Hi, we've got an integrator who wants a driverless, battery-electric tool carrier with a double-knife mower on the front. They'll fit it out for one mountain farming co-op whose meadows are too steep and too soft for a tractor. Expect ten a year. It has to work on 20° slopes at 4 km/h or more, for 4 hours on a charge, and weigh no more than 300 kg with the mower. The co-op's chargers are for 51.2 V packs, and the drives may total 6 kW. It lives outdoors, so IP54.

They want at least 1.4 m of cut, at any height from 50 to 150 mm, and the cut grass must pass under the body, so leave 120 mm there. The front has to follow ground that tilts 10° either way against the wheels. Allow for a 100 kg front tool, 1,500 N along either knife when something jams, and 320 N m of twist about the direction of travel when one end catches. It travels on a trailer bed 2.8 m long and 2.0 m wide. Their navigation kit is fixed: two satellite antennas on 5/8-11 threads, at least 750 mm apart, and a lidar 103 mm across and 72 mm high with a 1/4-20 thread. People must be able to stop it at the machine and by radio, and push it around the yard with a flat battery.

Aim for 45,000 euros to build, parts and labour. We're a small farm-machinery workshop: no money for moulds or press tools, and one fitter has to be able to assemble and service it. The integrator will also add brackets of their own that we can't foresee, so make that easy.

**Design reasoning**

**What a steep, soft meadow asks**

I estimate 343 kg all up, to be confirmed on a scale, and size the drives for that. On 20° the weight pulls back with 343 × 9.81 × sin 20° = 1,150 N. Soft grass adds about a tenth of the load on the ground, 316 N. Together that is 1.47 kN, uphill, for as long as the meadow lasts. The other cases are a jam of 1,500 N along a knife and a twist of 320 N m at the front.

**One axle, with the mower as the front foot**

Four driven wheels would climb well, but they scrub the turf in turns. Two more drives and wheels add about 52 kg, with the mass limit already tight. I choose one axle with two driven wheels, steered by their speed difference. The mower's two skids are the front support.

The battery could sit over the axle. Hung 670 mm behind it, its 48 kg take 48 × 9.81 × 0.67 = 315 N m off the nose. The skids then carry an estimated 59 kg; with the battery over the axle they would carry about half as much again. The centre of mass comes to about 185 mm ahead of the axle and 327 mm high, so the machine tips back at atan(185/327) = 29°.

With the mower off, the carrier leans back, so two jockey wheels with screw jacks stand behind the battery. For mowing, their tubes slide 126 mm up in their clamps.

**Two drives in one steel box**

Each wheel needs 1,467 × 0.235 / 2 = 172 N m on the slope. A 2 kW, 3,000 rpm servo motor through a 56:1 planetary gearbox gives 290 N m rated. With 470 mm tyres it runs at 3,000/56 × π × 0.47 = 79 m/min, or 4.7 km/h. A 12 N m spring brake on the motor holds 672 N m at the wheel, where the slope asks 135.

Gearbox, motor, brake and encoder are 375 mm long in line. Both sets fit end to end in an 880 mm box, which keeps them above the cut grass. The box is laser-cut mild steel, with 3 mm walls, 10 mm ends, and four bulkheads where the rear arms and lower rails pull. Six M8 screws a side clamp hub, end wall and gearbox together.

The wheel runs on two 32008 taper roller bearings, so the gearbox carries torque only. The 42CrMo4 hub shaft is 32 mm at its key. Counting only the 27 mm behind the keyway, 450 N m peak gives 116 MPa.

That peak on both wheels would push with 3.8 kN and lift the mower, so the controller limits acceleration to 0.5 m/s².

**An arch over the grass, free to roll**

A straight frame behind the cutter bar would plough the swath. A bent 50 × 60 × 6 tube forms a portal instead, with its beam about 265 mm above the ground.

The portal hangs on one 40 mm roll pin in dry bushes. If all 100 kg sat at the knife line, 570 mm ahead of the sleeve, the pin would see 559 N m and 89 MPa. It rolls 12° each way, then a peg meets a rubber buffer. At 87 mm from the pivot, 320 N m makes 3.7 kN on a 5 kN buffer, and 165 MPa in the 22 mm peg.

Four holes for each skid's stay set the cut at 40, 85, 125 or 165 mm. A plain stay would miss every height between them, so each stay is a turnbuckle. The longest step, from 40 to 85 mm, asks it to grow from 165 to 186 mm, and it reaches 187. In the last hole that gives a cut of about 210 mm. The price of having no pitch joint is that the whole carrier tilts with the bar, by about 8° at the top setting.

**One crank for two knives**

A motor for each knife would need a further drive and exact timing. One central motor turns a crank at 1,000 rpm through 3:1. Two eccentrics, half a turn apart, push rods to a rocker at each side, so the knives move against each other and their inertia forces largely cancel. At full speed the carrier advances 40 mm per stroke, against 50 mm of tapered blade. A 4:1 gearbox would make that 53 mm and leave grass uncut.

The throw is 15 mm and the rocker arms are 226 and 317 mm, so the stroke is 30 × 317/226 = 42 mm. A jam of 1,500 N puts 2.1 kN in a rod. The 20 × 3 steel tube then sees 13 MPa and buckles only near 19 kN.

The motor gives the crank 18.5 N m rated. A friction limiter slips at 60 N m, which is 1.4 kN at each knife in mid stroke, or 2.9 kN if one jams alone. Near the stroke's ends the same torque pushes harder, and the flywheel sits beyond the limiter, so the limiter doesn't cap the force everywhere. What rods and rockers then bear must be worked out before release.

The rockers are milled from aluminium 7075, because they reverse 2,000 times a minute.

**Keeping the blades together**

Slideways clog with grass. Each knife rides on five swinging arms, 134 mm long, on sealed needle bearings. The bottom arms are stiff; the top ones are leaf springs, meant to press with 145 N each.

The bar behind them is 60 × 25 mm steel. On simple supports the bare bar would vibrate at 23 Hz, and its bolted feet raise that, but the knives, arms and holders lower it. The loaded bar's frequency is still to be worked out, and the bar stiffened if it comes near the knives'. A 15 mm bar would give 14 Hz on the same supports, too near the knives' 17 Hz.

**A frame that the integrator can add to**

A welded frame would be cheap in material but needs a large jig, and every new bracket means drilling. Slotted 40 mm aluminium profiles are sawn, drilled and screwed, and take a nut anywhere. A mast carries the antennas 840 mm apart, with the lidar between them under a small roof.

Three drives at 45 A draw 135 A through a 150 A fuse. Either stop button or the radio stop opens two contactors, and the brakes close. A brake chopper takes 1 kW continuously downhill when the battery can't.

Most mast cables run down one post into the sealed enclosure. Only the knife motor's lead crosses the roll joint, in a free loop.

**Ten a year without moulds**

Plates and covers are laser-cut and bent, bars sawn, round parts turned. Flat parts therefore keep to constant thickness, and bends get reliefs. Motors, gearboxes, bearings, battery, wheels and sensors are bought. All three motors have the same rating and flange. The hood is too big for our tumbler and mill, so its edges are brushed by hand.

**Building and servicing**

The welded axle box comes first, with its drives and hubs built on the bench. Then come the frame, driver boxes, battery rack, enclosure and mast. The front plate and roll sleeve follow, then the mower, hood and wheels. For service, the wheel and hub come off, the box's floor and the brake's lever unscrew, and the drive comes out downwards. Levers through the rear wall release the brakes for pushing.

**Check against the brief**

- Mass 300 kg: missed, at an estimated 343 kg.
- 20° slope: torque met by calculation, 172 of 290 N m a wheel. Tipping is met at a standstill, at about 26° at the highest cut, but setting off uphill at 0.5 m/s² takes about 3° of that, and soft ground under the tyres as much again. That leaves no margin, so a gentler ramp or more weight ahead of the axle is needed; grip on wet grass to be tested.
- 4 km/h: met, 4.7.
- 4 hours: missed on a steady climb, else to be tested. The 5.1 kWh pack allows 1.28 kW on average, less than a steady climb takes.
- 51.2 V and 6 kW: met, a 51.2 V pack and 3 × 2 kW.
- IP54: to be tested. The axle box has drains and lever slots, so the drives inside are bought with their own sealing: motors and encoders to IP65, gearboxes and brakes to IP54.
- Cut width 1.4 m: met, 1.53 m at the worst end of the stroke.
- Cutting height: met, any height from 40 to about 210 mm.
- 120 mm under the body: missed at the highest cut, else to be tested. It is 135 mm when level and about 120 mm at the highest cut, before the tyres squash or sink, and only with the jockey tubes slid up; left down, the castors hang at 115 mm.
- 10° of roll: met, 12°.
- 100 kg tool: roll pin met by calculation at rest, 89 of S355's 345 MPa; jolts and its weld are to be worked out, and the mower is still to be weighed.
- 1,500 N: rods met against buckling, 2.1 of 19 kN; rod welds, portal welds and rockers to be calculated and tested for fatigue.
- 320 N m: peg and buffer met by calculation, 165 of 345 MPa and 3.7 of 5 kN; tool plate and frame to be tested.
- Trailer: met, about 2.53 × 1.78 m with the jockey cranks turned to the rear and the knives at the end of their stroke.
- Antennas and lidar: met, 840 mm apart against 750, with 5/8-11 and 1/4-20 threads.
- Stops and pushing by hand: provided, to be tested.
- One fitter: to be tested. The 100 kg mower and the 48 kg battery need a hoist.
- The integrator's brackets: met wherever a profile's slot stays open, as on the mast.
- 45,000 euros: not costed; parts and hours must be priced before release. Profiles, laser-cut sheet and one motor size serve it.

Weak spots that stay open: the knife heads' open ball joints need grease every shift, so they are still to get boots unless the buyer agrees to that work, and the linkage's give lets the knives overrun their stroke by a few millimetres, for which the room must be measured at speed. The gravest is that the flywheel and rods have no guard. The bracket has two bolts for one, and that must be settled before anyone works near it.

**Next steps**

None of these changes is in the model below yet. The first holds up any run, the others the release.

1. A fixed guard, opened only with a tool, over flywheel, rods and rockers. To be worked out are gaps that keep fingers out but let grass fall through, room for the rods and rockers when they overrun, and what it adds to the mower's mass.
2. A larger battery: 4 hours' climb takes 1,467 × 4/3.6 × 4 = 6.5 kWh, plus what knives and losses are measured to need. Each kWh adds about 9 kg, and 20 kg more behind the axle would already tip the machine back on 20° at the highest cut, so what is added must sit ahead of the axle, and tipping must be worked out again.
3. A question to the buyer: may it exceed 300 kg? Without any battery it would still weigh 295.
4. A higher floor and ends for the axle box, by what the tyres lose on soft ground, to be measured.

design.py (build123d, millimetres) builds the pieces and their assembly, and ends with product, the parts list, where each made piece names the folder of its shop programs. Its other words: bodies: what moves as one, the first standing still; joins: how the copies of a body hold; joints: a tree, each at 0 in the pose drawn; stops: copies that meet at the end of a range; loops: pins that close a linkage; couples: gears, screws, belts and cables; rolls: how it runs on the floor; cables: drawn only; order: each copy with the way it comes from, and how far; show: about six seconds of the product at work; along: threaded on before the wire is fixed; yearly: how many are made in a year; spec: the ratings, loads, sizes and flows of such a product; drives: what moves each axis; tools: tool points with their payload. Part 1 of 6:

FILE: design.py
"""Autonomous tool carrier with a portal double-knife mower. x is its left, y its rear, z up; the axle lies over the origin."""
import math
from contextlib import contextmanager
from functools import cache

from build123d import *


# ---------------------------------------------------------------- standard sizes
PITCH = {3: 0.5, 4: 0.7, 5: 0.8, 6: 1, 8: 1.25, 10: 1.5, 12: 1.75}
CLEAR = {3: 3.4, 4: 4.5, 5: 5.5, 6: 6.6, 8: 9, 10: 11, 12: 13.5}
CAP_HEAD = {3: (5.5, 2.5), 4: (7, 3), 5: (8.5, 4), 6: (10, 5), 8: (13, 6), 10: (16, 8), 12: (18, 10)}  # ISO 4762: diameter, key
BUTTON_HEAD = {4: (7.6, 2.2, 2.5), 5: (9.5, 2.75, 3), 6: (10.5, 3.3, 4), 8: (14, 4.4, 5)}  # ISO 7380: diameter, height, key
HEXAGON = {4: (7, 2.8, 3.2), 5: (8, 3.5, 4.7), 6: (10, 4, 5.2), 8: (13, 5.3, 6.8), 10: (16, 6.4, 8.4), 12: (18, 7.5, 10.8)}  # across flats, head, nut
SUNK_HEAD = 2.24  # ISO 10642, in diameters
BEARINGS, BALL_RIDGE = {"6205": (25, 52, 15), "61812": (60, 78, 10), "DU2552": (25, 52, 37)}, 2
NEEDLES, THRUST_WASHER, SHIM = (12, 18, 14), (12, 24, 1.5), (12, 18, 1)  # HK1214-RS, composite washer, DIN 988: bore, outside, width
CUP_PRESS = 0.04  # a drawn cup is sold oversize, and takes its true size in the bore
BUSHES = {40: (44, 26, 53)}  # flanged dry bushes by bore: outside, length, flange
CIRCLIPS = {12: (11.5, 1, 1.1, 17), 25: (23.9, 1.2, 1.3, 31), 60: (57, 2, 2.15, 68.6)}  # DIN 471 by shaft: groove, thickness, groove width, outside
BORE_CLIP = (81, 2.5, 2.65, 67.8)  # DIN 472 for a 78 bore: groove, thickness, groove width, inside
KEYS = {6: (6, 3.5, 2.8), 10: (8, 5, 3.3)}  # DIN 6885 by width: height, depth in the shaft, depth in the hub
BUFFERS, BUFFER_HEXAGON = {6: (20, 15, 12), 10: (50, 20, 28)}, (21, 4)  # by thread: diameter, height, stud; the small one has a foot for a spanner
CLINCH = {4: (5.4, 7.9), 5: (6.4, 8.7)}  # self-clinching nuts by thread: hole, body
FOAM_T, FOAM_GAP, FOAM_SPACER = 5, 3.5, 9  # gaskets are drawn as cut; their spacers squeeze them by 30 %
DRILL_POINT = 0.3  # height of a 118 degree point, in diameters
GLAND_HOLE, SWITCH_HOLE = 20.4, 22.3  # for M20 x 1.5, and for 22 mm switches
EDGE = 0.5  # lead-in chamfer
EDGE_BREAK = 0.3  # on the cut edges of large sheets that a hand meets
PRESS, SEAT, K5, SLIP = 0.07, 0.02, 0.01, 0.04  # on the diameter: interference of a bush, a large bearing ring (m5) and a small one (k5); running play

# ---------------------------------------------------------------- profile frame
PROFILES = {40: (8, 4.5, 12.2, 10, 6.8, 8), 30: (6.2, 3, 9.7, 6.5, 5, 6)}  # slot, lip, slot depth, half room, core, its thread
SLOT_NUTS = {40: (22, 13.5, 6.4, 7.8), 30: (17, 10.5, 5, 6)}  # length, width, height, rib
CORE_THREAD = 22
BODY_W, RAIL_Z, RAIL_REAR, PLATE_Y = 740, 450, 324, -534
RAIL_X, RAIL_TOP, RAIL_UNDER, CROSS_L = BODY_W / 2 - 20, RAIL_Z + 20, RAIL_Z - 20, BODY_W - 80
CARRIER_FRONT, CARRIER_REAR, SADDLE_HOLE = -150, 110, 22  # axle carrier
CROSS_YS, FRONT_Y = (RAIL_REAR - 20, CARRIER_REAR + SADDLE_HOLE, CARRIER_FRONT - SADDLE_HOLE), PLATE_Y + 20  # cross members
CASE_MEMBER_Y = -20  # a further one carries the enclosure's front
POST_X, POST_FOOT, LOW_RAIL_Z, UPRIGHT_ZS = 140, 180, 225, (290, 400)
SKIRT_T, SKIRT_FOOT, SKIRT_YS = 2, 375, (255, -164, -528)
SKIRT_INSET = 50

# ---------------------------------------------------------------- axle, by distance from the middle
AXLE_Z, TYRE_D, TYRE_W, TRACK, LUGS, LUG_H = 235, 470, 116, 1070, 18, 17  # tyre 4.00-10
RIM_D, RIM_FLANGE, RIM_W, RIM_T, DISC_T = 253, 282, 96, 2.5, 4
HUB_FACE, HUB_FLANGE, HUB_FLANGE_T, HUB_SPIGOT, STUD_CIRCLE = 558, 110, 12, 45, 80  # wheel face: 4 x M12 on 80, spigot 45
CARRIER_X, CARRIER_FOOT, CARRIER_TOP, CARRIER_T, END_T, SADDLE_X, SADDLE_W = 440, 140, 370, 3, 10, 325, 42
SADDLE_XS = (-290, 0, 290)
FLOOR_T, FLOOR_RIM, FLOOR_SCREW_Z = 2, 32, 160  # the floor comes off, and the drives come out below
BULKHEAD_T, BULKHEAD_NOTCH, WALL_PAD = 4, (-82, 66, 306), (50, 150, 8)  # they tie the walls together where rear arms and lower rails pull
CHOPPER, CHOPPER_Y = (420, 100, 50), -92  # it burns the braking power that a full or cold battery can't take
HOUSING_D, HOUSING_FLANGE, HOUSING_FLANGE_T, HOUSING_END, HOUSING_CIRCLE = 90, 146, 12, 544, 126
TAPER = (40, 68, 19, 14.5)  # bearing 32008: bore, outside, width, outer ring
TAPER_BACKS, SEAL, KM_NUT = (459, 515), (50, 72, 8), (58, 9)  # the nut stands clear of the housing, for a hook spanner
AXLE_D, AXLE_END, AXLE_KEY, NUT_ROOM = 32, 360, (363, 56), (66, 14)
WHEEL_GEAR_D, WHEEL_GEAR_L, WHEEL_RATIO, WHEEL_MOTOR_L = 120, 150, 56, 160
BRAKE_D, BRAKE_L, BRAKE_CIRCLE, TAIL_D, ENCODER_D, ENCODER_L, ENCODER_CIRCLE = 103, 43, 90, 14, 50, 22, 60
RELEASE_AT, RELEASE_SWING, RELEASE_YOKE, RELEASE_BOSS, RELEASE_ROD = 32, 10, (55, 4, 16), 72, (8, 70)  # a lever opens each brake, so that the machine can be pushed
RELEASE_X = CARRIER_X - WHEEL_GEAR_L - WHEEL_MOTOR_L - RELEASE_AT
DRIVER_BOX, DRIVER_BOX_X, DRIVER_BOX_Z, BOX_WALL, BOX_LID = (160, 170, 56), 358, 275, 3, 10
DRIVER_AT, DRIVER_PORT, PORT_D, BOX_GLANDS = 28, -54, 32, (-32, 32)
SERVO = (70, 120, 38)  # servo drive

# ---------------------------------------------------------------- battery and rear support
ARM_WEB_X, ARM_T, ARM_FLANGE, ARM_STEP, ARM_DEPTHS, ARM_BOLT_ZS = 349, 4, 50, 520, (150, 85, 36), (225, 315)
ARM_BOLT_X, ARM_FOOT_T, ARM_FOOT_LAND = ARM_WEB_X - 30, 8, 6
RACK_Z, RACK_L, RACK_YS = 365, 770, (550, 790)
BATTERY, BATTERY_END, BATTERY_LUG_X, HANDLE_RECESS, HANDLE_DROP = (660, 270, 135), 3, 300, (118, 52, 12), -12
SOCKET, SOCKET_X, SOCKET_Z, PLUG_DEPTH, PLUG_LEADS = (76, 20, 30), -60, 90, 50, (17, 35)  # the angled power plug pulls off forward, into 75 of room
PLUG_LATCH, PLUG_BARB = (16, 12), 0.7  # width of its latch, and where that catches behind the socket's face
JOCKEY_X, JOCKEY_Y, JOCKEY_D, JOCKEY_FOOT, JOCKEY_TOP, JOCKEY_LIFT, JOCKEY_LEAD = 220, 846, 42, 242, 500, 200, 4
JOCKEY_ARM, JOCKEY_ARM_Z, JOCKEY_KNOB_Z, JOCKEY_BOLTS = 88, 548, 622, (76, 36)
CLAMP, CLAMP_Z, CLAMP_EAR, JOCKEY_BEAD = (100, 60, 5), 372, (22, 37, 4), (48, 4)  # plate, its foot; width, screw and slit of the ears
JOCKEY_RAISE = CLAMP_Z - JOCKEY_FOOT - JOCKEY_BEAD[1]  # for mowing, each tube is slid right up in its clamp: the wheels then clear a bank of 15 degrees
JOCKEY_BEAM, JOCKEY_BEAM_SCREWS, JOCKEY_PLATE_T = (70, 30, 3), 40, 8  # a channel under both rack members carries each clamp
CASTOR_D, CASTOR_W, CASTOR_Z, CASTOR_TRAIL = 100, 32, 165, 32

# ---------------------------------------------------------------- covers
HOOD_T, HOOD_TOP, HOOD_REAR, HOOD_KNEE, HOOD_SLOPE, HOOD_L, HOOD_FOOT = 2, 669, -66, -186, 29, 341, 437
HOOD = Location((0, HOOD_KNEE, HOOD_TOP), (HOOD_SLOPE, 0, 0))  # frame of the sloping face: y up the slope
HOOD_SCREWS = (-96, -150, -275, -452)
NOSE_NOTCH, NOTCH_H = (150, 260), 18
PLATE_T, PLATE_FOOT, PLATE_TOP, LIP_L, LIP_LEAN, LIP_CUT = 3, 162, 504, 104, 38, 32
PLATE_SCREWS, PLATE_RIVETS, BAR_ROW = (-257, 257), (269, 336, 404), 486
TOOL_T, TOOL_FOOT, TOOL_TOP, UPRIGHT_T, CROSS_BAR = 6, 200, 502, 25, (32, 20)
TOOL_Y = PLATE_Y - PLATE_T - TOOL_T
BAR_BOLTS, BACKING_SCREWS = (-106, -33, -11, 11, 33, 106), (-352, -257, -175, 175, 257, 352)
TOOL_BOLTS, ROLL_HOLE, ROLL_SLEEVE_D, ROLL_FLANGE, ROLL_FRONT = (90, 50), 60, 64, (130, 12), -636  # roll pivot
ROLL_REAR = TOOL_Y + 2.2
STOP_X, STOP_Y, STOP_W, STOP_H, STOP_SCREWS = 88, -595, 20, 80, (16, 62)
TOOL_BOX, TOOL_BOX_AT, TOOL_BOX_T, TOOL_BASE_T, TOOL_FLANGE = (242, 200, 96), (-41, -216), 1.5, 6, 20
TOOL_BOX_SCREWS, TOOL_GLANDS, MOTOR_GLAND, GLAND_H = (170, 222), (-88, -54, -20), -85, 50
TOOL_LUG, TOOL_DRIVE = [(-150, 110), (-134, 110)], (-30, -25)
PLUG_TURN, PLUG_SCREW, PLUG_FLOOR, PLUG_PANEL = 43, 34, 14, 28
TOOL_PLUGS = {"Power": ((38, 50, 34), (27, 18), (168, -78)), "Signal": ((50, 65, 26), (17, 14), (209, -54))}  # half housing, gland, place on the hood
LINE_FUSE, LINE_FUSE_NOSE, LINE_FUSE_AT, LINE_FUSE_TURN, LINE_FUSE_SCREW = (40, 80, 32), (22, 14), (207, -206), -20, 25

# ---------------------------------------------------------------- enclosure
CASE, CASE_Y, CASE_T, CASE_RIM, LID_SKIRT = (600, 440, 209), 170, 1.5, 22, 18
CASE_FEET = [(x, y - CASE_Y) for x in (-252, 252) for y in CROSS_YS[:2]]
CASE_SCREWS = [(x, y - CASE_Y) for x in (-200, 200) for y in (*CROSS_YS[:2], CASE_MEMBER_Y)]
LID_INSET = 13
LID_SCREWS = (CASE[0] - 2 * LID_INSET, CASE[1] - 2 * 50)
TRAY, TRAY_T = (530, 370), 3
PORT_Z, FRONT_PORT_Z, SWITCH_Z = 75, 125, 140
REAR_GLANDS, FRONT_GLANDS, CHOPPER_GLAND = (-200, 122, 226), (-220, -180, 100, 140, 180, 220, 260), 60
STOP_BUTTON_X, STOP_BUTTON_Y, ISOLATOR_X = -255, 160, 40  # one stop button at the right rear corner, one in the left wall
ENTRY_Y, ENTRY_Z, ENTRY_PITCH, ENTRY_WAYS = -185, 100, 14, 7
UNITS = {  # on the electronics plate: place, size, what is bought, grams
    "Computer": ((-145, -115), (150, 110, 55), "fanless computer 12 V 35 W with CAN and Ethernet", 1500),
    "RTK receiver": ((-180, 0), (90, 60, 28), "dual-antenna RTK GNSS receiver 12 V 3 W", 220),
    "Router": ((-180, 85), (90, 70, 30), "LTE and WLAN router 12 V 6 W", 280),
    "Safety relay": ((-50, 0), (90, 45, 70), "two-channel safety relay 24 V, 3 contacts 6 A", 250),
    "Converter 24 V": ((30, -140), (120, 70, 38), "DC-DC converter 36-75 V to 24 V 10 A, fused", 520),
    "Converter 12 V": ((185, -140), (120, 70, 38), "DC-DC converter 36-75 V to 12 V 8 A, fused", 480),
    "Plus bus": ((60, -65), (90, 30, 35), "fused distribution block 80 V, 3 x 70 A and 30 A", 210),
    "Minus bus": ((185, -65), (90, 30, 35), "bus bar block 250 A with cover", 190),
    "Contactor": ((70, 15), (56, 56, 66), "contactor 80 V 250 A, coil 24 V 4 W, with suppressor", 430),
    "Second contactor": ((190, 15), (56, 56, 66), "contactor 80 V 250 A, coil 24 V 4 W, with mirror contact", 440),
    "Main fuse": ((160, 100), (100, 36, 36), "fuse 80 V 150 A in its holder", 150),
    "Control fuses": ((45, 145), (50, 30, 26), "blade fuse block 80 V, 3 x 10 A", 60),
    "Precharge unit": ((45, 90), (50, 36, 26), "precharge resistor 47 ohm 50 W with 24 V relay", 90)}
UNIT_EAR, UNIT_EAR_T, TERMINAL = 7, 3, (16, 14)
BOARD, BOARD_AT, BOARD_HOLES, BOARD_T, BOARD_LIFT = (110, 80), (-60, 110), (100, 70), 1.6, 8
BOARD_PLUGS = dict(zip(("right drive", "computer", "left drive", "tool drive", "battery", "safety", "supply", "precharge"), [(x, y) for y in (-32, 32) for x in (-36, -12, 12, 36)]))
BOARD_PLUGS["radio"] = (38, -16)

# ---------------------------------------------------------------- mast
MAST_Y, MAST_Z, MAST_ENDS = 100, 820, (-445, 495)
MAST_TOP = MAST_Z + 20
ANTENNA_X, ANTENNA_D, ANTENNA_Z, ANTENNA_SOCKET, ANTENNA_THREAD = 420, 134, 864, 33, 15.88  # antenna thread 5/8-11
LIDAR_D, LIDAR_H, LIDAR_Y, LIDAR_Z, LIDAR_RAIL = 103, 72, 52, 868, 150
CRADLE_T, CRADLE_W, CRADLE_L, CRADLE_DROP, CRADLE_BOLT = 3, 110, 112, 23, 15
EAR_SCREW_X, LIDAR_RAIL_SCREWS, ROOF_W, ROOF_SCREWS = 32, (-45, 45), 70, (-18, 18)
WLAN_X, WLAN, WHIP_GAP, WHIP_L = -243, (80, 30, 16), 34, 92
IMU_X, IMU = -118, (56, 36, 16)
HANGER_X, HANGER_SPAN, LONG_WHIP = 222, (712, 872), 140
RECEIVER, RECEIVER_AT, RECEIVER_SCREWS, RECEIVER_GLAND = (120, 134, 58), (298, 778), (735, 785), 38
TIE_XS, POST_TIE_ZS, TIE_REACH, STUD_Y = (-322, -175, 180), (590, 735), 12, 215

# ---------------------------------------------------------------- portal
ROD_Y, ROD_Z = -755, 371  # the line through the push rods' outer joints
ARM_SLOPE, CRANK_LEAN = 30, 20
SLOPE = Location((0, ROD_Y, ROD_Z), (ARM_SLOPE, 0, 0))  # frame of the portal: y up the arms, z square to them
CRANK_AHEAD = 8
CRANK = Location((0, ROD_Y, ROD_Z), (CRANK_LEAN, 0, 0)) * Pos(0, -CRANK_AHEAD, 0)  # frame of the knife drive: z up its shaft
ARM_X = 805
TUBE_W, TUBE_H, TUBE_WALL, TUBE_CORNER, TUBE_BEND = 50, 60, 6, 9, 170
BEAM_FRONT, TUBE_TOP, ARM_END = 4, -64, -391
BEAM_Y, TUBE_Z = BEAM_FRONT + TUBE_W / 2, TUBE_TOP - TUBE_H / 2
PIVOT_Y, TIP_Y = -226, -543
PIVOT_SHANK, PIVOT_FLANGE, PIVOT_SHOULDER, PIVOT_SOCKET = 34, (48, 7), 33, 40  # the sleeve that is welded through each arm
ROLL_Z, ROLL_D, ROLL_RANGE = 385, 40, 12  # the pivot lets the mower follow the ground
HEAD_Y, HEAD_T, HEAD_W, HEAD_TOP, HEAD_BOTTOM = -642, 10, 160, 492, 335  # the bracket's back plate, by its rear face
PEG_X, PEG_DROP, PEG_D, PEG_L, WING = 92, 12, 22, 62, 22  # roll stops
CHEEK_X, CHEEK_T, CHEEK_WAIST, CHEEK_BOLT = 62, 10, (-692, 400), (-676, 448)  # the bolt in each cheek takes a crank guard, where one is fitted
SEAT_T, SEAT_SPAN, SEAT_W = 12, (78, 138), 150
SEAT_SCREWS = [(x, y) for x in (-40, 40) for y in (94, 122)]
FOOT_T, FOOT_W, FOOT_AHEAD, FOOT_REAR, FOOT_BOLT, GUSSET_T = 8, 150, 16, -1016, 60, 6
FOOT_COVER_L = 62  # a plate between the gussets closes each foot, from the tube's top wall down to the pad
GUARD_D, GUARD_BEND = 8, 25
GUARD_ROOT, GUARD_OFF = 35, 3.4  # degrees round the tube's bend, where the rod's end touches it aslant
GUARD_PATH = [(-862, 12), (-882, -22), (-834, -215), (-834, -265)]
LUG_X, LUG_W, LUG_L, EAR_X, EAR_W, EAR_L, EAR_T = -505, 35, 70, -640, 36, 80, 5  # mounts for a swath plate
LUG_HOLE, LUG_HOLE_DROP = 12, 22  # the bolt clamps the plate's rod in this hole, and is parked on its floor

# ---------------------------------------------------------------- knife drive, heights along the crank
THROW, THROW_MID, THROW_STEP, ECCENTRIC_L, ECCENTRIC_RIM = 15, -10, 11, 22, 62.5
SHAFT_D, CRANK_PIN, SHAFT_KEY, CRANK_COLLAR = 20, 22, 6, 32  # at the coupling, and under the bearings
BIG_END_D, BIG_END_T, BIG_END_NECK, BIG_END_REACH, BIG_END_LIP = 92, 20, 22, 60, 76
ROD_STUB, ROD_SPIGOT, ROOT_GAP = (19.5, 5), (13.6, 12), 1  # the tube is butt welded all round, on a spigot that backs the root
FLYWHEEL_D, FLYWHEEL_RIM, FLYWHEEL_TOP, HUB_D = 150, (14, 24), 38, 40
CAP_D, CAP_BOTTOM = 62, -56
NECK_D, NECK_SPAN, NECK_FLANGE, NECK_FLANGE_T, NECK_CIRCLE = 72, (40, 104), 100, 8, 86  # bearing housing
LOW_BEARING, BEARING_FLOAT = 42, 0.2
SHELF_TOP, SHELF_T = 82, 8
BELL_D, BELL_FLANGE, BELL_FLANGE_T, BELL_TOP, BELL_CIRCLE = 120, 155, 12, 190, 137
COUPLING_D, COUPLING_HUB, COUPLING_GAP, COUPLING_FOOT = 55, 30, 18, 107
SLIP_PACK, SLIP_TORQUE = (70, 20), 60  # friction discs in the coupling's lower hub, which slip at this many N m when the knives jam
CRANK_KEY_L, COUPLING_KEY = 63, (110, 25)  # the long key starts at the shaft's foot; start and length of the short one
GEAR_W, GEAR_SPIGOT, GEAR_CIRCLE, GEAR_FLANGE = 90, 80, 100, 10  # planetary gearbox, size 90
GEAR_BAND, GEAR_L, KNIFE_RATIO = (32, 56), 108, 3
MOTOR_W, MOTOR_SPIGOT, MOTOR_CIRCLE, MOTOR_FLANGE, MOTOR_SHAFT, MOTOR_SHAFT_L = 110, 95, 130, 10, 19, 40  # servo flange 110
KNIFE_MOTOR_L, MOTOR_CAP, ENCODER_CAP = 104, (88, 34), (66, 26)
MOTOR_RPM = 3000
PUSH_D, PUSH_WALL, PUSH_L, INSERT_HEAD, INSERT_THREAD = 20, 3, 670, 32, 22
EYE_D, EYE_W, BALL_D, BALL_W, EYE_THREAD, EYE_REACH = 32, 12, 22.2, 16, 12, 54  # rod end ISO 12240-4 M12

# ---------------------------------------------------------------- rockers, from their pivot
ROCKER_TOP, ROCKER_T, ROCKER_EDGE = -22, 32, 5
ROCKER_SIDE = [(14, 242, 12), (30, 140, 200), (34, 0, 400), (28, -115, 300), (13, -289, 6)]  # half width, place, radius
ROCKER_POCKETS = [[(11, 200), (22, 140), (23, 36)], [(21, -88), (20, -115), (8, -252)]]
POCKET_DEPTH, POCKET_CORNER = 25, 6
ROCKER_SLOT = (-57, 46, 12)  # middle, length, width
PIVOT_RISE, PIVOT_HEAD = 7, (32, 5)  # the bearing stands so far out of the rocker, under the head of its pin
PIVOT_LIP, PIVOT_PRESS = 46, 0.09  # the rocker is warmed to 120 C and shrunk onto its bearing
STUD_BALL, STUD_NECK, STUD_THREAD, STUD_COLLAR = 18, (12, 15, 17.5), 12, (19, 5)  # the neck is 12 thick up to 15 from the ball, and then grows

# ---------------------------------------------------------------- cutter bar
CUT_Z, KNIFE_GAP = 40, 0.04  # the top arms press the knives together; they are drawn with an oil film between
BAR_Y, BAR_W, BAR_T, BAR_L, BAR_Z = -1148, 60, 25, 1760, 35  # deep enough that its first mode lies well over the knives' 17 Hz
KNIFE_Y, BACK_W, BACK_T = -1206, 20, 6
SECTION_PITCH, SECTION_L, SECTION_T, SECTION_HEEL, SECTION_TIP, BEVEL = 70, 80, 2.5, 30, 12, 40
SERRATIONS, SERRATION = 11, (3.2, 1.5)  # notches along each edge of the bottom knife hold the stalks; they are cut through, not rolled into the bevel
# Each knife is drawn with its head at -x, and the bottom one is turned over. Each goes 21 either way: at mid stroke their sections
# stand half a pitch apart, so that at both ends of the stroke they pass each other by 7.
SECTION_XS = {name: [-ARM_X + (first + k) * SECTION_PITCH for k in range(23)] for name, first in (("top", -0.5), ("bottom", 1))}
RIVET_XS = {name: [x + side * SECTION_PITCH / 4 for x in xs for side in (-1, 1)] for name, xs in SECTION_XS.items()}
TAIL_RIVET_XS = {"top": RIVET_XS["top"][3:8], "bottom": RIVET_XS["bottom"][:6]}  # these also go through the tail of the head, or the doubler
RIVET_HOLE, RIVET_SINK, RIVET_HEAD = 5.2, 8.4, (8.8, 3)  # DIN 660: the head lies on the back, the end is upset into the sink and ground flush
CARRIER_AHEAD, CARRIER_D, CARRIER_H = 26, 10, 7
GUIDED_SECTIONS = {"top": (4, 9, 13, 17, 22), "bottom": (3, 7, 11, 15, 20)}  # each knife's free end has an arm, and its head's tail reaches to the first
GUIDE_XS, GUIDE_Y = {name: [xs[k] for k in GUIDED_SECTIONS[name]] for name, xs in SECTION_XS.items()}, -1098
GUIDE_L = GUIDE_Y - KNIFE_Y + CARRIER_AHEAD
HOLDER_W, HOLDER_UNDER, HOLDER_H, HOLDER_BOSS, HOLDER_SCREWS = 25, 12, 37, 16, (-36, -64)
GUIDE_PIN, GUIDE_HEAD, GUIDE_FLATS, GUIDE_THREAD, NEEDLE_INSET = 12, (24, 10), 19, 15, 0.5
HOLDER_TOP = BAR_Z - HOLDER_UNDER + HOLDER_H
GUIDE_Z = HOLDER_TOP + THRUST_WASHER[2] + GUIDE_HEAD[1]
GUIDE_W, TOP_ARM_T, LOW_ARM_T, LOW_ARM_DROP, TOP_ARM_RAMP = 30, 3, 5, -88.5, (-78, -112)
TOP_ARM_FREE, LOW_ARM_FREE = (8.5, 4), (0, 2.5)  # degrees by which the bends are overbent: each top arm presses with 145 N
TIP_BUSH_D, TIP_BUSH_H = 20, 10
HEAD_OUTER, HEAD_INNER = {"top": 25, "bottom": 23}, 16  # from the ball; the bottom head clears the shoe and the top knife's free end when the knives swing beyond their stroke at speed
HEAD_SCREW_XS = (12, -8)  # outward from the bottom head's ball
HEAD_CHEEK, HEAD_SLOT, HEAD_SLOT_DEPTH, HEAD_RUN_OUT = 9, 14, 7, 8
TAIL_W, TAIL_T, RIVET_POCKET = 25, 12, (10, 2)  # both heads and the doubler are flush with the backs behind
NIPPLE_AHEAD, NIPPLE_DROP, NIPPLE_THREAD, GREASE_WAY = 6, 2, 8, 3  # from the ball's middle
SHOE_W, SHOE_SOLE, SHOE_NECK, SHOE_TOP, SHOE_LIP = 20, 3, 25, 58, (10, 15)  # a shoe at each end of the bar meets the ground first
SHOE_KNEE, SHOE_NOSE, SHOE_BOLT = -1290, -1388, -1362
SKID_T, SKID_W, SKID_PLATE, SKID_BOLT = 5, 50, 6, 10
SKID_PATH = [(-1113, 18), (-1088, 2.5), (-850, 2.5), (-800, 22)]
SKID_PIVOT, SKID_TAIL = (-1080, 28), (-918, 24)
RAIL_HOLES, RAIL_DROP = [-170 - 25 * k for k in range(4)], 16  # the stay's hole sets the cutting height: 40, 85, 125 or 165; its turnbuckle reaches what lies between, and up to 210
STAY_THREAD, STAY_TRAVEL, STAY_EYE, STAY_BODY, STAY_NUT = 12, 22, (28, 14), (28, 66, 19), (7, 18)  # eye: diameter, thickness; body: start from the lower bolt, length, across flats; lock nut: height, across flats
DEFLECTOR_X, DEFLECTOR_YAW, DEFLECTOR_D, DEFLECTOR_WALL, DEFLECTOR_BEND = 618, 9.5, 18, 1.5, 150
DEFLECTOR_FALL, DEFLECTOR_RISE, DEFLECTOR_LEGS, DEFLECTOR_FLAT = 17, 11, (455, 425), 34
TAB_W, TAB_L, TAB_T, TAB_HOLE = 28, 58, 5, 42
STRUT_W, STRUT_T, STRUT_FOOT = 22, 5, 18  # from the nose of the shoe up to the deflector's tip


# ================================================================ shapes that many pieces share
BASE = (Align.CENTER, Align.CENTER, Align.MIN)
HANG = (Align.CENTER, Align.CENTER, Align.MAX)
UP, DOWN, LEFT, RIGHT, REAR, FRONT = (0, 0, 1), (0, 0, -1), (1, 0, 0), (-1, 0, 0), (0, 1, 0), (0, -1, 0)
SIDES = {"right": -1, "left": 1}


def sin(degrees):
    return math.sin(math.radians(degrees))


def cos(degrees):
    return math.cos(math.radians(degrees))


def on(point, z=UP, x=None):
    """A place at a point, with its z axis that way."""
    return Location(Plane(point, x_dir=x, z_dir=z))


def point(frame, x=0, y=0, z=0):
    return (frame * Pos(x, y, z)).position


def heading(frame, way=UP):
    return point(frame, *way) - frame.position


def side_view(frame, y, z):
    """Where a point of a tilted frame lies, seen from the side."""
    return tuple(point(frame, 0, y, z))[1:]


def ring(circle, count, start=0):
    return [(circle / 2 * cos(start + 360 * k / count), circle / 2 * sin(start + 360 * k / count)) for k in range(count)]


def corners(width, length):
    return [(x * width / 2, y * length / 2) for x in (-1, 1) for y in (-1, 1)]


def mirrored(half):
    """A whole outline from its half at +x."""
    return [*half, *[(-x, *rest) for x, *rest in reversed(half)]]


def outline(points):
    """A sketch through corners (x, y), or (x, y, radius) where they are rounded."""
    with BuildSketch() as sketch:
        Polygon(*[tuple(p[:2]) for p in points], align=None)
        for x, y, radius in (p for p in points if len(p) > 2 and p[2]):
            fillet(sketch.vertices().sort_by_distance((x, y, 0))[0], radius)
    return sketch.sketch


def bent(path, t, radius):
    """The section of a sheet that is bent along this middle line."""
    path, sides = [Vector(p) for p in path], ([], [])
    ways = [(b - a).normalized() for a, b in zip(path, path[1:])]
    for here, before, after in zip(path, [ways[0], *ways], [*ways, ways[-1]]):
        mitre, turn = Vector(-before.Y - after.Y, before.X + after.X) / (1 + before.dot(after)), before.cross(after).Z
        for side, found in zip((1, -1), sides):
            corner = here + mitre * (side * t / 2)
            found.append((corner.X, corner.Y, abs(turn) > 1e-6 and radius + t * (turn * side < 0)))
    return outline(sides[0] + sides[1][::-1])


def fold(flat, start, end, angle, t, radius):
    """A bend along an edge of a flat, taken anticlockwise, and the plane of the next flat: its y leads away from the bend's middle."""
    a, b = flat.from_local_coords(start), flat.from_local_coords(end)
    hinge = Axis(a + flat.z_dir * (t + radius if angle > 0 else -radius), (a - b) * angle)
    edge = Face(Wire.make_polygon([a, b, b + flat.z_dir * t, a + flat.z_dir * t]))
    turned = Axis((0, 0, 0), hinge.direction)
    origin = hinge.position + ((a + b) / 2 - hinge.position).rotate(turned, abs(angle))
    return Solid.revolve(edge, abs(angle), hinge), Plane(origin, x_dir=a - b, z_dir=flat.z_dir.rotate(turned, abs(angle)))


def contour(steps):
    """A turned outline as (radius, z), from corners (diameter, z), or (diameter, z, chamfer)."""
    points, found = [Vector(p[0] / 2, p[1]) for p in steps], []
    for k, (here, step) in enumerate(zip(points, steps)):
        near = (points[k - 1], points[(k + 1) % len(points)])
        found += [here + (other - here).normalized() * step[2] for other in near] if len(step) > 2 else [here]
    return [(round(p.X, 4), round(p.Y, 4)) for p in found]


def lathed(steps):
    """The half section of a round piece, ready to revolve about z."""
    return Plane.XZ * outline(contour(steps))


def grooved(d, start, wide):
    """The half section of a groove in a shaft."""
    return lathed([(d, start), (2 * d, start), (2 * d, start + wide), (d, start + wide)])


@cache
def tapped(d, depth):
    """A blind tapped hole, down from z = 0: the thread, three pitches of tap drill, and its point."""
    core, floor = round(d - PITCH[d] + 0.01, 1), depth + 3 * PITCH[d]
    with BuildPart() as hole:
        revolve(lathed([(0, 0), (d, 0), (d, -depth), (core, -depth), (core, -floor), (0, -floor - DRILL_POINT * core)]), Axis.Z)
    return hole.part


def keyway(bore, width):
    """The section of a bore with its keyway, which lies toward +x."""
    with BuildSketch() as sketch:
        Circle(bore / 2)
        Rectangle(bore / 2 + KEYS[width][2], width, align=(Align.MIN, Align.CENTER))
    return sketch.sketch


def key_seat(d, width, start, length):
    """The room of a key in a shaft along z, on its +x side."""
    with BuildPart() as seat:
        with BuildSketch(Plane.YZ.offset(d / 2 - KEYS[width][1])):
            with Locations((0, start + length / 2)):
                SlotOverall(length, width, rotation=90)
        extrude(amount=KEYS[width][0])
    return seat.part


# ================================================================ standard parts
def socket(key):
    with BuildSketch() as sketch:
        RegularPolygon(key / 2, 6, major_radius=False)
    return sketch.sketch


def shank(d, length):
    return [(0, -length), (d, -length, 0.1 * d), (d, 0)]


@cache
def make_cap_screw(d, length):
    head, key = CAP_HEAD[d]
    with BuildPart() as screw:
        revolve(lathed([*shank(d, length), (head, 0), (head, d, 0.1 * d), (0, d)]), Axis.Z)
        extrude(Pos(0, 0, d) * socket(key), -0.55 * d, mode=Mode.SUBTRACT)
    return screw.part


@cache
def make_button_screw(d, length):
    head, high, key = BUTTON_HEAD[d]
    with BuildPart() as screw:
        with BuildSketch(Plane.XZ):
            with BuildLine():
                Polyline((0.6 * key, high), (0, high), *contour([*shank(d, length), (head, 0), (head, 0.15 * high)]))
                RadiusArc((head / 2, 0.15 * high), (0.6 * key, high), -0.5 * head)
            make_face()
        revolve(axis=Axis.Z)
        extrude(Pos(0, 0, high) * socket(key), -0.6 * high, mode=Mode.SUBTRACT)
    return screw.part


@cache
def make_sunk_screw(d, length):
    with BuildPart() as screw:
        revolve(lathed([*shank(d, length)[:2], (d, (1 - SUNK_HEAD) * d / 2), (SUNK_HEAD * d, 0), (0, 0)]), Axis.Z)
        extrude(socket(BUTTON_HEAD[d][2]), -0.4 * d, mode=Mode.SUBTRACT)
    return screw.part


@cache
def make_hex_bolt(d, length):
    flats, high, _ = HEXAGON[d]
    with BuildPart() as bolt:
        extrude(socket(flats), high)
        revolve(lathed([(0, 0), (1.16 * flats, 0), (1.16 * flats, high, 0.08 * flats), (0, high)]), Axis.Z, mode=Mode.INTERSECT)
        revolve(lathed([*shank(d, length), (0, 0)]), Axis.Z)
    return bolt.part


@cache
def make_nut(d):
    flats, _, high = HEXAGON[d]
    with BuildPart() as nut:
        extrude(socket(flats), high)
        revolve(lathed([(d, 0), (1.16 * flats, 0, 0.08 * flats), (1.16 * flats, high, 0.08 * flats), (d, high)]), Axis.Z, mode=Mode.INTERSECT)
    return nut.part


@cache
def make_lock_nut(d):
    flats, _, high = HEXAGON[d]
    with BuildPart() as nut:
        add(make_nut(d))
        revolve(lathed([(d, high), (0.94 * flats, high), (0.94 * flats, high + 0.3 * d, 0.07 * flats), (d, high + 0.3 * d)]), Axis.Z)
    return nut.part


@cache
def make_stud(d, length):
    with BuildPart() as stud:
        Cylinder(d / 2, length, align=HANG)
        chamfer(stud.edges().filter_by(GeomType.CIRCLE), 0.1 * d)
    return stud.part


def race(size):
    """The diameter at which a ball bearing's two rings meet."""
    bore, outside, _ = BEARINGS[size]
    return bore + 0.32 * (outside - bore)


@cache
def make_inner_ring(size):
    bore, _, width = BEARINGS[size]
    with BuildPart() as inner:
        Cylinder(race(size) / 2, width, align=BASE)
        with Locations((0, 0, width / 2)):
            Cylinder(race(size) / 2 + BALL_RIDGE, width / 3)
        Hole(bore / 2)
    return inner.part


@cache
def make_outer_ring(size):
    _, outside, width = BEARINGS[size]
    inside, seal = race(size) + 0.1, outside - 0.25 * (outside - BEARINGS[size][0])
    with BuildPart() as outer:
        revolve(lathed([(inside, 0.3), (seal, 0.3), (seal, 0), (outside, 0), (outside, width), (seal, width), (seal, width - 0.3), (inside, width - 0.3)]), Axis.Z)
        with Locations((0, 0, width / 2)):
            Cylinder(inside / 2 + BALL_RIDGE, width / 3 + 0.1, mode=Mode.SUBTRACT)
    return outer.part


@cache
def make_dry_bush(bore):
    outside, length, flange = BUSHES[bore]
    wall = (outside - bore) / 2
    with BuildPart() as bush:
        revolve(lathed([(bore, wall), (flange, wall), (flange, 0), (outside, 0), (outside, wall - length, 0.3), (bore, wall - length)]), Axis.Z)
    return bush.part


@cache
def make_circlip(shaft):
    groove, t, _, outside = CIRCLIPS[shaft]
    with BuildPart() as clip:
        with BuildSketch():
            Circle(outside / 2)
            Circle(groove / 2, mode=Mode.SUBTRACT)
            Rectangle(outside, 0.12 * shaft, align=(Align.MIN, Align.CENTER), mode=Mode.SUBTRACT)
        extrude(amount=t)
    return clip.part


def make_bore_circlip():
    groove, t, _, inside = BORE_CLIP
    with BuildPart() as clip:
        with BuildSketch():
            Circle(groove / 2)
            Circle(inside / 2, mode=Mode.SUBTRACT)
            Rectangle(groove, 0.3 * inside, align=(Align.MIN, Align.CENTER), mode=Mode.SUBTRACT)
        extrude(amount=t)
    return clip.part


@cache
def make_washer(bore, outside, t):
    with BuildPart() as washer:
        Cylinder(outside / 2, t, align=BASE)
        Hole(bore / 2 + 0.1)
    return washer.part


def make_needle_bearing():
    """The cup with its needles; the seal is at z = 0."""
    bore, outside, wide = NEEDLES
    with BuildPart() as cup:
        revolve(lathed([(bore + SLIP, 0), (outside + CUP_PRESS, 0, 0.6), (outside + CUP_PRESS, wide, 0.6), (bore + 1, wide), (bore + 1, wide - 1), (bore + SLIP, wide - 1)]), Axis.Z)
    return cup.part


GREASE_NIPPLE_D = 6  # thread, major diameter
GREASE_NIPPLE_DEEP = 5.5  # length of the thread
GREASE_NIPPLE_AF = 7  # hexagon, across flats
GREASE_NIPPLE_BODY = 3  # height of the hexagon
GREASE_NIPPLE_ANGLE = 0  # the head's lean from the thread's axis
GREASE_NIPPLE_Z = 3  # height at which the head's axis leaves the thread's
GREASE_NIPPLE_OUT = 0  # along the head's axis to its foot
GREASE_NIPPLE_HEAD = 6.5  # diameter of the head's bead, which the coupler grips


def make_grease_nipple_nipple():
    lean = math.radians(GREASE_NIPPLE_ANGLE)
    along = (math.sin(lean), 0, math.cos(lean))
    with BuildPart() as nipple:
        Cylinder(GREASE_NIPPLE_D / 2, GREASE_NIPPLE_DEEP, align=(Align.CENTER, Align.CENTER, Align.MAX))
        chamfer(nipple.edges().group_by(Axis.Z)[0], 0.6)
        with BuildSketch():
            RegularPolygon(GREASE_NIPPLE_AF / 2, 6, major_radius=False, rotation=30)  # a flat faces +x
        extrude(amount=GREASE_NIPPLE_BODY)
        with BuildSketch(Plane(origin=(0, 0, GREASE_NIPPLE_Z), x_dir=(along[2], 0, -along[0]), z_dir=(0, -1, 0))):  # half the head
            f = GREASE_NIPPLE_OUT
            Polygon((0, 0), (3, 0), (3, f), (2.45, f + 1.4), (2.45, f + 2.8), (GREASE_NIPPLE_HEAD / 2, f + 3.8), (GREASE_NIPPLE_HEAD / 2, f + 4.9), (1.6, f + 7.5), (0, f + 7.5), align=None)
        revolve(axis=Axis((0, 0, GREASE_NIPPLE_Z), along))
        with Locations(Plane(origin=(0, 0, GREASE_NIPPLE_Z), x_dir=(along[2], 0, -along[0]), z_dir=along).offset(GREASE_NIPPLE_OUT + 7.5)):
            Cylinder(1, 1, mode=Mode.SUBTRACT)
            with Locations((0, 0, -0.9)):
                Sphere(0.9)  # the ball that closes it
        with Locations((0, 0, -GREASE_NIPPLE_DEEP)):
            Cylinder(1.25, GREASE_NIPPLE_DEEP + GREASE_NIPPLE_Z, align=(Align.CENTER, Align.CENTER, Align.MIN), mode=Mode.SUBTRACT)
    return nipple.part


@cache
def make_key(width, length, square=False):
    with BuildPart() as key:
        with BuildSketch():
            Rectangle(length, width) if square else SlotOverall(length, width)
        extrude(amount=KEYS[width][0])
    return key.part


@cache
def make_buffer(d, nut):
    """A rubber buffer on a stud; with a nut, its top is tapped and its foot is a hexagon."""
    across, high, stud = BUFFERS[d]
    with BuildPart() as buffer:
        revolve(lathed([*shank(d, stud), (across, 0), (across, high, 1), (0, high)]), Axis.Z)
        if nut:
            extrude(socket(BUFFER_HEXAGON[0]), BUFFER_HEXAGON[1])
            with Locations((0, 0, high)):
                Hole(d / 2, d + 1)
    return buffer.part


# ================================================================ profiles and their fittings
def profile_corners(size):
    """The outline of a slotted profile, anticlockwise; three numbers give a rounded corner."""
    slot, lip, deep, room, _, _ = PROFILES[size]
    half, floor = size / 2, size / 2 - deep
    groove = [(slot / 2, half), (slot / 2, half - lip), (room, half - lip), (room, half - lip - 2.5), (floor - 0.08 * size, floor)]
    side = [(half, half, size / 12), *groove, *[(-x, y) for x, y in groove[::-1]]]
    return [(round(x * cos(a) - y * sin(a), 3), round(x * sin(a) + y * cos(a), 3), *r) for a in (0, 90, 180, 270) for x, y, *r in side]


def profile_voids(size):
    """The round hollows of a slotted profile: (x, y, diameter)."""
    return [(0, 0, PROFILES[size][4]), *[(x, y, size / 8) for x, y in corners(0.75 * size, 0.75 * size)]]


def profile(size, length, tapped_ends=(), sunk=(), through=()):
    """A profile along z. sunk: (z, way) of counterbored holes for screws into another's core; through: (z, way) of M6 holes."""
    _, _, deep, _, _, thread = PROFILES[size]
    with BuildPart() as bar:
        with BuildSketch():
            add(outline(profile_corners(size)))
            for x, y, d in profile_voids(size):
                with Locations((x, y)):
                    Circle(d / 2, mode=Mode.SUBTRACT)
        extrude(amount=length)
        for z in tapped_ends:
            with Locations((0, 0, z)):
                Cylinder(thread / 2, 2 * CORE_THREAD, mode=Mode.SUBTRACT)
        for z, way in sunk:
            with Locations(on(Vector(way) * size / 2 + (0, 0, z), way)):
                CounterBoreHole(CLEAR[thread] / 2, CAP_HEAD[thread][0] / 2 + 0.5, deep)
        for z, way in through:
            with Locations(on((0, 0, z), way)):
                Hole(CLEAR[6] / 2)
    return bar.part


POST_L, LOW_RAIL_L, RACK_SIDE_L = RAIL_UNDER - POST_FOOT, CARRIER_FRONT - FRONT_Y - 20, RACK_YS[1] - RACK_YS[0] - 30
MAST_POST_L, HANGER_L = MAST_Z - 20 - RAIL_TOP, HANGER_SPAN[1] - HANGER_SPAN[0]
BARS = {  # size, length, tapped ends, counterbored holes, plain holes
    "Side rail": (40, RAIL_REAR - PLATE_Y, [0], [(y - PLATE_Y, LEFT) for y in (*CROSS_YS, CASE_MEMBER_Y, FRONT_Y)], []),
    "Cross member": (40, CROSS_L, [0, CROSS_L], [], []),
    "Front member": (40, CROSS_L, [0, CROSS_L], [(CROSS_L / 2 + x, LEFT) for x in (-POST_X, POST_X)], []),
    "Front post": (40, POST_L, [POST_L], [(LOW_RAIL_Z - POST_FOOT, FRONT), *[(z - POST_FOOT, REAR) for z in UPRIGHT_ZS]], []),
    "Lower rail": (40, LOW_RAIL_L, [0, LOW_RAIL_L], [], []),
    "Rack member": (30, RACK_L, [], [(z, LEFT) for z in (15, RACK_L - 15)], []),
    "Rack side": (30, RACK_SIDE_L, [0, RACK_SIDE_L], [], []),
    "Mast post": (40, MAST_POST_L, [MAST_POST_L], [], []),
    "Mast beam": (40, MAST_ENDS[1] - MAST_ENDS[0], [], [(x - MAST_ENDS[0], LEFT) for x in (-RAIL_X, RAIL_X)], []),
    "Lidar rail": (40, LIDAR_RAIL, [], [], [(LIDAR_RAIL / 2 + x, REAR) for x in LIDAR_RAIL_SCREWS]),
    "Hanger": (30, HANGER_L, [HANGER_L], [], [(MAST_Z - HANGER_SPAN[0], REAR)])}


def make_side_rail():
    return profile(*BARS["Side rail"])


def make_cross_member():
    return profile(*BARS["Cross member"])


def make_front_member():
    return profile(*BARS["Front member"])


def make_front_post():
    return profile(*BARS["Front post"])


def make_lower_rail():
    return profile(*BARS["Lower rail"])


def make_rack_member():
    return profile(*BARS["Rack member"])


def make_rack_side():
    return profile(*BARS["Rack side"])


def make_mast_post():
    return profile(*BARS["Mast post"])


def make_mast_beam():
    return profile(*BARS["Mast beam"])


def make_lidar_rail():
    return profile(*BARS["Lidar rail"])


def make_hanger():
    return profile(*BARS["Hanger"])


@cache
def make_slot_nut(size, d):
    """z = 0 bears under the slot's lips; the slot runs along x."""
    length, wide, high, rib = SLOT_NUTS[size]
    with BuildPart() as nut:
        extrude(Plane.YZ * outline(mirrored([(wide / 2 - 0.4 * high, -high), (wide / 2, -0.6 * high), (wide / 2, 0), (rib / 2, 0), (rib / 2, 1.2)])), length / 2, both=True)
        Hole(d / 2)
    return nut.part


@cache
def make_end_cap(size):
    with BuildPart() as cap:
        with BuildSketch():
            RectangleRounded(size, size, size / 12)
        extrude(amount=3)
        chamfer(cap.edges().group_by(Axis.Z)[-1], 1)
        Cylinder((PROFILES[size][4] + PRESS) / 2, 8, align=HANG)
    return cap.part


def make_corner_bracket():
    """Its legs lie along +x and +z."""
    with BuildPart() as bracket:
        extrude(Plane.XZ * outline([(0, 0), (38, 0), (38, 4), (4, 38), (0, 38)]), 14, both=True)
        with Locations((4, 0, 4)):
            Box(40, 22, 40, align=(Align.MIN, Align.CENTER, Align.MIN), mode=Mode.SUBTRACT)
        with Locations(on((24, 0, 0)), on((0, 0, 24), LEFT)):
            Cylinder(CLEAR[6] / 2, 10, mode=Mode.SUBTRACT)
    return bracket.part


def make_cable_gland():
    with BuildPart() as gland:
        extrude(socket(24), 6)
        extrude(Pos(0, 0, 10) * socket(23), 9)
        revolve(lathed([(0, -9), (20, -9, 0.6), (20, 19), (22, 19), (22, 25, 3), (0, 25)]), Axis.Z)
        Hole(13 / 2)
    return gland.part


def make_gland_nut():
    with BuildPart() as nut:
        extrude(socket(25), 5)
        Hole(20 / 2)
    return nut.part


@cache
def make_clinch_nut(d):
    hole, body = CLINCH[d]
    with BuildPart() as nut:
        revolve(lathed([(d, -0.9), (hole, -0.9), (hole, 0), (body, 0), (body, 2), (d, 2)]), Axis.Z)
    return nut.part


SEAL_SPACER = [(CLEAR[5], 0), (FOAM_SPACER, 0), (FOAM_SPACER, FOAM_GAP), (CLEAR[5], FOAM_GAP)]


def make_seal_spacer():
    with BuildPart() as spacer:
        revolve(lathed(SEAL_SPACER), Axis.Z)
    return spacer.part


# ================================================================ axle carrier
def drilled(holes):
    """A sketch of round holes, from (diameter, places)."""
    with BuildSketch() as sketch:
        for d, spots in holes:
            with Locations(*spots):
                Circle(d / 2)
    return sketch.sketch


DRIVER_SCREWS = [(DRIVER_AT + x, y) for x, y in corners(SERVO[0] - 20, SERVO[1] + 2 * UNIT_EAR)]


def carrier_wall(holes, slots=()):
    """Drawn lying on its inner face: y is up, and the saddle folds outward."""
    t, neck = CARRIER_T, RAIL_UNDER - 2 * CARRIER_T
    bend, saddle = fold(Plane.XY, (SADDLE_X, neck), (-SADDLE_X, neck), 90, t, t)
    with BuildPart() as wall:
        with BuildSketch():
            add(outline(mirrored([(CARRIER_X, CARRIER_FOOT + 2.5 * FLOOR_T), (CARRIER_X, CARRIER_TOP), (SADDLE_X, CARRIER_TOP, 6), (SADDLE_X, neck)])))
            add(drilled([*holes, (CLINCH[5][0], [(x, FLOOR_SCREW_Z) for x in SADDLE_XS])]), mode=Mode.SUBTRACT)
            for x, length in slots:
                with Locations((x, AXLE_Z)):
                    SlotOverall(length, RELEASE_ROD[0] + 1, mode=Mode.SUBTRACT)
        extrude(amount=t)
        add(bend)
        with BuildSketch(saddle):
            add(outline(mirrored([(SADDLE_X, 0), (SADDLE_X, SADDLE_W - t, 6)])))
            add(drilled([(CLEAR[8], [(x, SADDLE_HOLE - t) for x in SADDLE_XS])]), mode=Mode.SUBTRACT)
        extrude(amount=t)
    return wall.part

def make_carrier_front():
    return carrier_wall([(CLEAR[8], [(side * POST_X, LOW_RAIL_Z) for side in (-1, 1)]), (PORT_D, [(side * (DRIVER_BOX_X + DRIVER_PORT), DRIVER_BOX_Z) for side in (-1, 1)]),
                         (CLINCH[4][0], [(side * (DRIVER_BOX_X + x), DRIVER_BOX_Z + y) for side in (-1, 1) for x, y in DRIVER_SCREWS])])


def make_carrier_rear():
    """The ends of two slots stop the brakes' release levers."""
    r = RELEASE_ROD[0] / 2
    shut, opened = RELEASE_X + r + 0.1, RELEASE_X - (CARRIER_REAR * sin(RELEASE_SWING) + r) / cos(RELEASE_SWING) - 0.1
    return carrier_wall([(CLEAR[10], [(side * ARM_BOLT_X, z) for side in (-1, 1) for z in ARM_BOLT_ZS])], [(side * (shut + opened) / 2, shut - opened) for side in (-1, 1)])


CARRIER_W, CARRIER_Y = CARRIER_REAR - CARRIER_FRONT, (CARRIER_REAR + CARRIER_FRONT) / 2
FLOOR_DRAINS = corners(2 * SADDLE_X, 200)


def make_carrier_floor():
    t = FLOOR_T
    with BuildPart() as floor:
        extrude(Plane.YZ * bent(mirrored([(CARRIER_W / 2 + t / 2, FLOOR_RIM), (CARRIER_W / 2 + t / 2, t / 2)]), t, t), CARRIER_X - 1, both=True)
        extrude(drilled([(8, FLOOR_DRAINS)]), t, mode=Mode.SUBTRACT)
        extrude(Plane.XZ * drilled([(CLEAR[5], [(x, FLOOR_SCREW_Z - CARRIER_FOOT) for x in SADDLE_XS])]), CARRIER_W, both=True, mode=Mode.SUBTRACT)
    return floor.part


def make_carrier_end():
    """x is the machine's y, and y is up, from the axle."""
    low, top = CARRIER_FOOT - 5 - AXLE_Z, CARRIER_TOP - AXLE_Z
    with BuildPart() as end:
        with BuildSketch():
            add(outline([(CARRIER_FRONT - 6, low, 5), (CARRIER_REAR + 6, low, 5), (CARRIER_REAR + 6, top, 5), (CARRIER_FRONT - 6, top, 5)]))
            add(drilled([(HOUSING_D + 0.3, [(0, 0)]), (CLEAR[8], ring(HOUSING_CIRCLE, 6, 90))]), mode=Mode.SUBTRACT)
        extrude(amount=END_T / 2, both=True)
    return end.part


CHOPPER_SCREWS = [(side * (CHOPPER[0] / 2 + UNIT_EAR), CHOPPER_Y - CARRIER_Y) for side in (-1, 1)]
BULKHEAD_XS, ARM_BOLT_Z = (POST_X - (WALL_PAD[0] + BULKHEAD_T) / 2, ARM_BOLT_X + (WALL_PAD[0] + BULKHEAD_T) / 2), sum(ARM_BOLT_ZS) / 2


def make_carrier_top():
    with BuildPart() as top:
        with BuildSketch():
            Rectangle(2 * CARRIER_X, CARRIER_W - 2 * CARRIER_T)
            add(drilled([(CLINCH[5][0], CHOPPER_SCREWS)]), mode=Mode.SUBTRACT)
        extrude(amount=CARRIER_T)
    return top.part


def make_bulkhead():
    """x is the machine's y, and y is up. Its notch is open below, so that the drives come out."""
    front, rear, foot, top = CARRIER_FRONT + CARRIER_T, CARRIER_REAR - CARRIER_T, LOW_RAIL_Z - WALL_PAD[1] / 2, CARRIER_TOP - CARRIER_T
    start, end, high = BULKHEAD_NOTCH
    with BuildPart() as bulkhead:
        extrude(outline([(front, foot), (start - 35, foot, 5), (start, LOW_RAIL_Z, 40), (start, high, 25), (end, high, 25), (end, LOW_RAIL_Z, 40), (end + 15, foot, 5), (rear, foot),
                         (rear, top - 6), (rear - 6, top), (front + 6, top), (front, top - 6)]), BULKHEAD_T / 2, both=True)
    return bulkhead.part


def make_wall_pad():
    """Behind a rear arm's two bolts, or a lower rail's screw."""
    with BuildPart() as pad:
        with BuildSketch():
            RectangleRounded(*WALL_PAD[:2], 2)
            add(drilled([(CLEAR[10], [(0, z - ARM_BOLT_Z) for z in ARM_BOLT_ZS]), (CLEAR[8], [(0, 0)])]), mode=Mode.SUBTRACT)
        extrude(amount=WALL_PAD[2])
    return pad.part


def make_brake_chopper():
    with BuildPart() as chopper:
        add(eared_box(*CHOPPER, CLEAR[5]))
        with Locations(*[(0, y, CHOPPER[2]) for y in (-42, -32, -22, 22, 32, 42)]):  # cooling ribs
            Box(CHOPPER[0], 5, 16, mode=Mode.SUBTRACT)
        with Locations((CHOPPER_GLAND, 0, CHOPPER[2])):
            Cylinder(11, 16, align=BASE)  # gland
    return chopper.part


# ================================================================ wheel drives, z outward from the machine's middle in the hubs, and inward from the gearbox flange in the drives
WHEEL_STUDS = ring(STUD_CIRCLE, 4, 45)
HOUSING_SEAT, SEAL_AT = CARRIER_X + END_T, HOUSING_END - SEAL[2]
HUB_HOUSING = [(GEAR_SPIGOT, CARRIER_X, EDGE), (HOUSING_D, CARRIER_X, EDGE), (HOUSING_D, HOUSING_SEAT), (HOUSING_FLANGE, HOUSING_SEAT, 1), (HOUSING_FLANGE, HOUSING_SEAT + HOUSING_FLANGE_T, 1),
               (HOUSING_D, HOUSING_SEAT + HOUSING_FLANGE_T, 2), (HOUSING_D, HOUSING_END, 1), (SEAL[1], HOUSING_END, 1), (SEAL[1], SEAL_AT), (TAPER[1] - SEAT, SEAL_AT, EDGE), (TAPER[1] - SEAT, TAPER_BACKS[1]), (62, TAPER_BACKS[1]),
               (62, TAPER_BACKS[0]), (TAPER[1] - SEAT, TAPER_BACKS[0]), (TAPER[1] - SEAT, CARRIER_X + 5, EDGE), (GEAR_SPIGOT, CARRIER_X + 5)]
NUT_FACE, HUB_SHOULDER = TAPER_BACKS[0] - TAPER[2], TAPER_BACKS[1] + TAPER[2]
HUB_THREAD = (NUT_FACE - KM_NUT[1] - 4, NUT_FACE + 1)  # M40 x 1.5
HUB_SHAFT = [(0, AXLE_END), (AXLE_D - 0.02, AXLE_END, 1), (AXLE_D - 0.02, HUB_THREAD[0]), (TAPER[0], HUB_THREAD[0], 1), (TAPER[0], HUB_THREAD[1]), (TAPER[0] + SEAT, HUB_THREAD[1] + 4),
             (TAPER[0] + SEAT, HUB_SHOULDER), (SEAL[0], HUB_SHOULDER, 1),
             (SEAL[0], HUB_FACE - HUB_FLANGE_T), (HUB_FLANGE, HUB_FACE - HUB_FLANGE_T, 1), (HUB_FLANGE, HUB_FACE, 1), (HUB_SPIGOT - 0.1, HUB_FACE), (HUB_SPIGOT - 0.1, HUB_FACE + 8, 1), (0, HUB_FACE + 8)]
HUB_RELIEFS = [(37.7, HUB_THREAD[1], 4), (TAPER[0] - 0.6, HUB_SHOULDER - 2, 2)]  # for the threading tool and the grinding wheel: diameter, start, width


def make_hub_housing():
    with BuildPart() as housing:
        revolve(lathed(HUB_HOUSING), Axis.Z)
        extrude(drilled([(CLEAR[8], ring(HOUSING_CIRCLE, 6))]), HOUSING_END, mode=Mode.SUBTRACT)
    return housing.part


def make_hub_shaft():
    with BuildPart() as shaft:
        revolve(lathed(HUB_SHAFT), Axis.Z)
        for d, start, wide in HUB_RELIEFS:
            revolve(grooved(d, start, wide), Axis.Z, mode=Mode.SUBTRACT)
        add(key_seat(AXLE_D, 10, *AXLE_KEY), mode=Mode.SUBTRACT)
        extrude(drilled([(12, WHEEL_STUDS)]), HUB_FACE, mode=Mode.SUBTRACT)
    return shaft.part


def make_taper_cup():
    _, outside, _, wide = TAPER
    with BuildPart() as cup:
        revolve(lathed([(56.5, 0), (outside, 0, 0.8), (outside, wide), (63.6, wide)]), Axis.Z)
    return cup.part


def make_taper_cone():
    bore, _, wide, cup = TAPER
    with BuildPart() as cone:  # the ring with its rollers and cage
        revolve(lathed([(bore, 0), (48, 0), (48, 1.5), (57.1, 1.5), (63.5, cup), (54, cup + 2), (54, wide), (bore, wide, 0.8)]), Axis.Z)
    return cone.part


def make_shaft_seal():
    shaft, outside, wide = SEAL
    with BuildPart() as seal:
        revolve(lathed([(shaft + 0.04, 0), (outside, 0), (outside, wide, 0.6), (outside - 4, wide), (outside - 4, 2), (shaft + 7, 2), (shaft + 7, wide - 1), (shaft + 0.04, wide - 2), (shaft + 3, 2)]), Axis.Z)
    return seal.part


def make_slotted_nut():
    outside, wide = KM_NUT
    with BuildPart() as nut:
        revolve(lathed([(TAPER[0], 0), (outside, 0, 2), (outside, wide, 0.5), (TAPER[0], wide)]), Axis.Z)
        with PolarLocations(outside / 2, 4):
            Box(5, 6, 2 * wide, mode=Mode.SUBTRACT)
    return nut.part


WHEEL_GEAR_ROOM = WHEEL_GEAR_L - MOTOR_SHAFT_L - 6


def make_wheel_gear_case():
    with BuildPart() as case:
        revolve(lathed([(0, -4), (GEAR_SPIGOT - SLIP, -4, EDGE), (GEAR_SPIGOT - SLIP, 0), (HOUSING_FLANGE, 0, 1), (HOUSING_FLANGE, 18, 1), (WHEEL_GEAR_D, 18), (WHEEL_GEAR_D, WHEEL_GEAR_L - 30), (0, WHEEL_GEAR_L - 30)]), Axis.Z)
        extrude(Pos(0, 0, WHEEL_GEAR_L) * flange_plate(MOTOR_W, 6), -40)
        extrude(drilled([(8, ring(HOUSING_CIRCLE, 6))]), 17, mode=Mode.SUBTRACT)
        add(motor_seat(WHEEL_GEAR_L), mode=Mode.SUBTRACT)
        revolve(lathed([(0, -4), (NUT_ROOM[0], -4), NUT_ROOM, (55.2, NUT_ROOM[1]), (55.2, 20), (90.2, 20), (90.2, WHEEL_GEAR_ROOM), (0, WHEEL_GEAR_ROOM)]), Axis.Z, mode=Mode.SUBTRACT)
    return case.part


def make_wheel_gear_output():
    with BuildPart() as output:
        revolve(lathed([(0, NUT_ROOM[1]), (55, NUT_ROOM[1]), (55, 20.1), (90, 20.1), (90, WHEEL_GEAR_ROOM - 0.1), (0, WHEEL_GEAR_ROOM - 0.1)]), Axis.Z)
        extrude(keyway(AXLE_D, 10), CARRIER_X - AXLE_END + 2, mode=Mode.SUBTRACT)
    return output.part
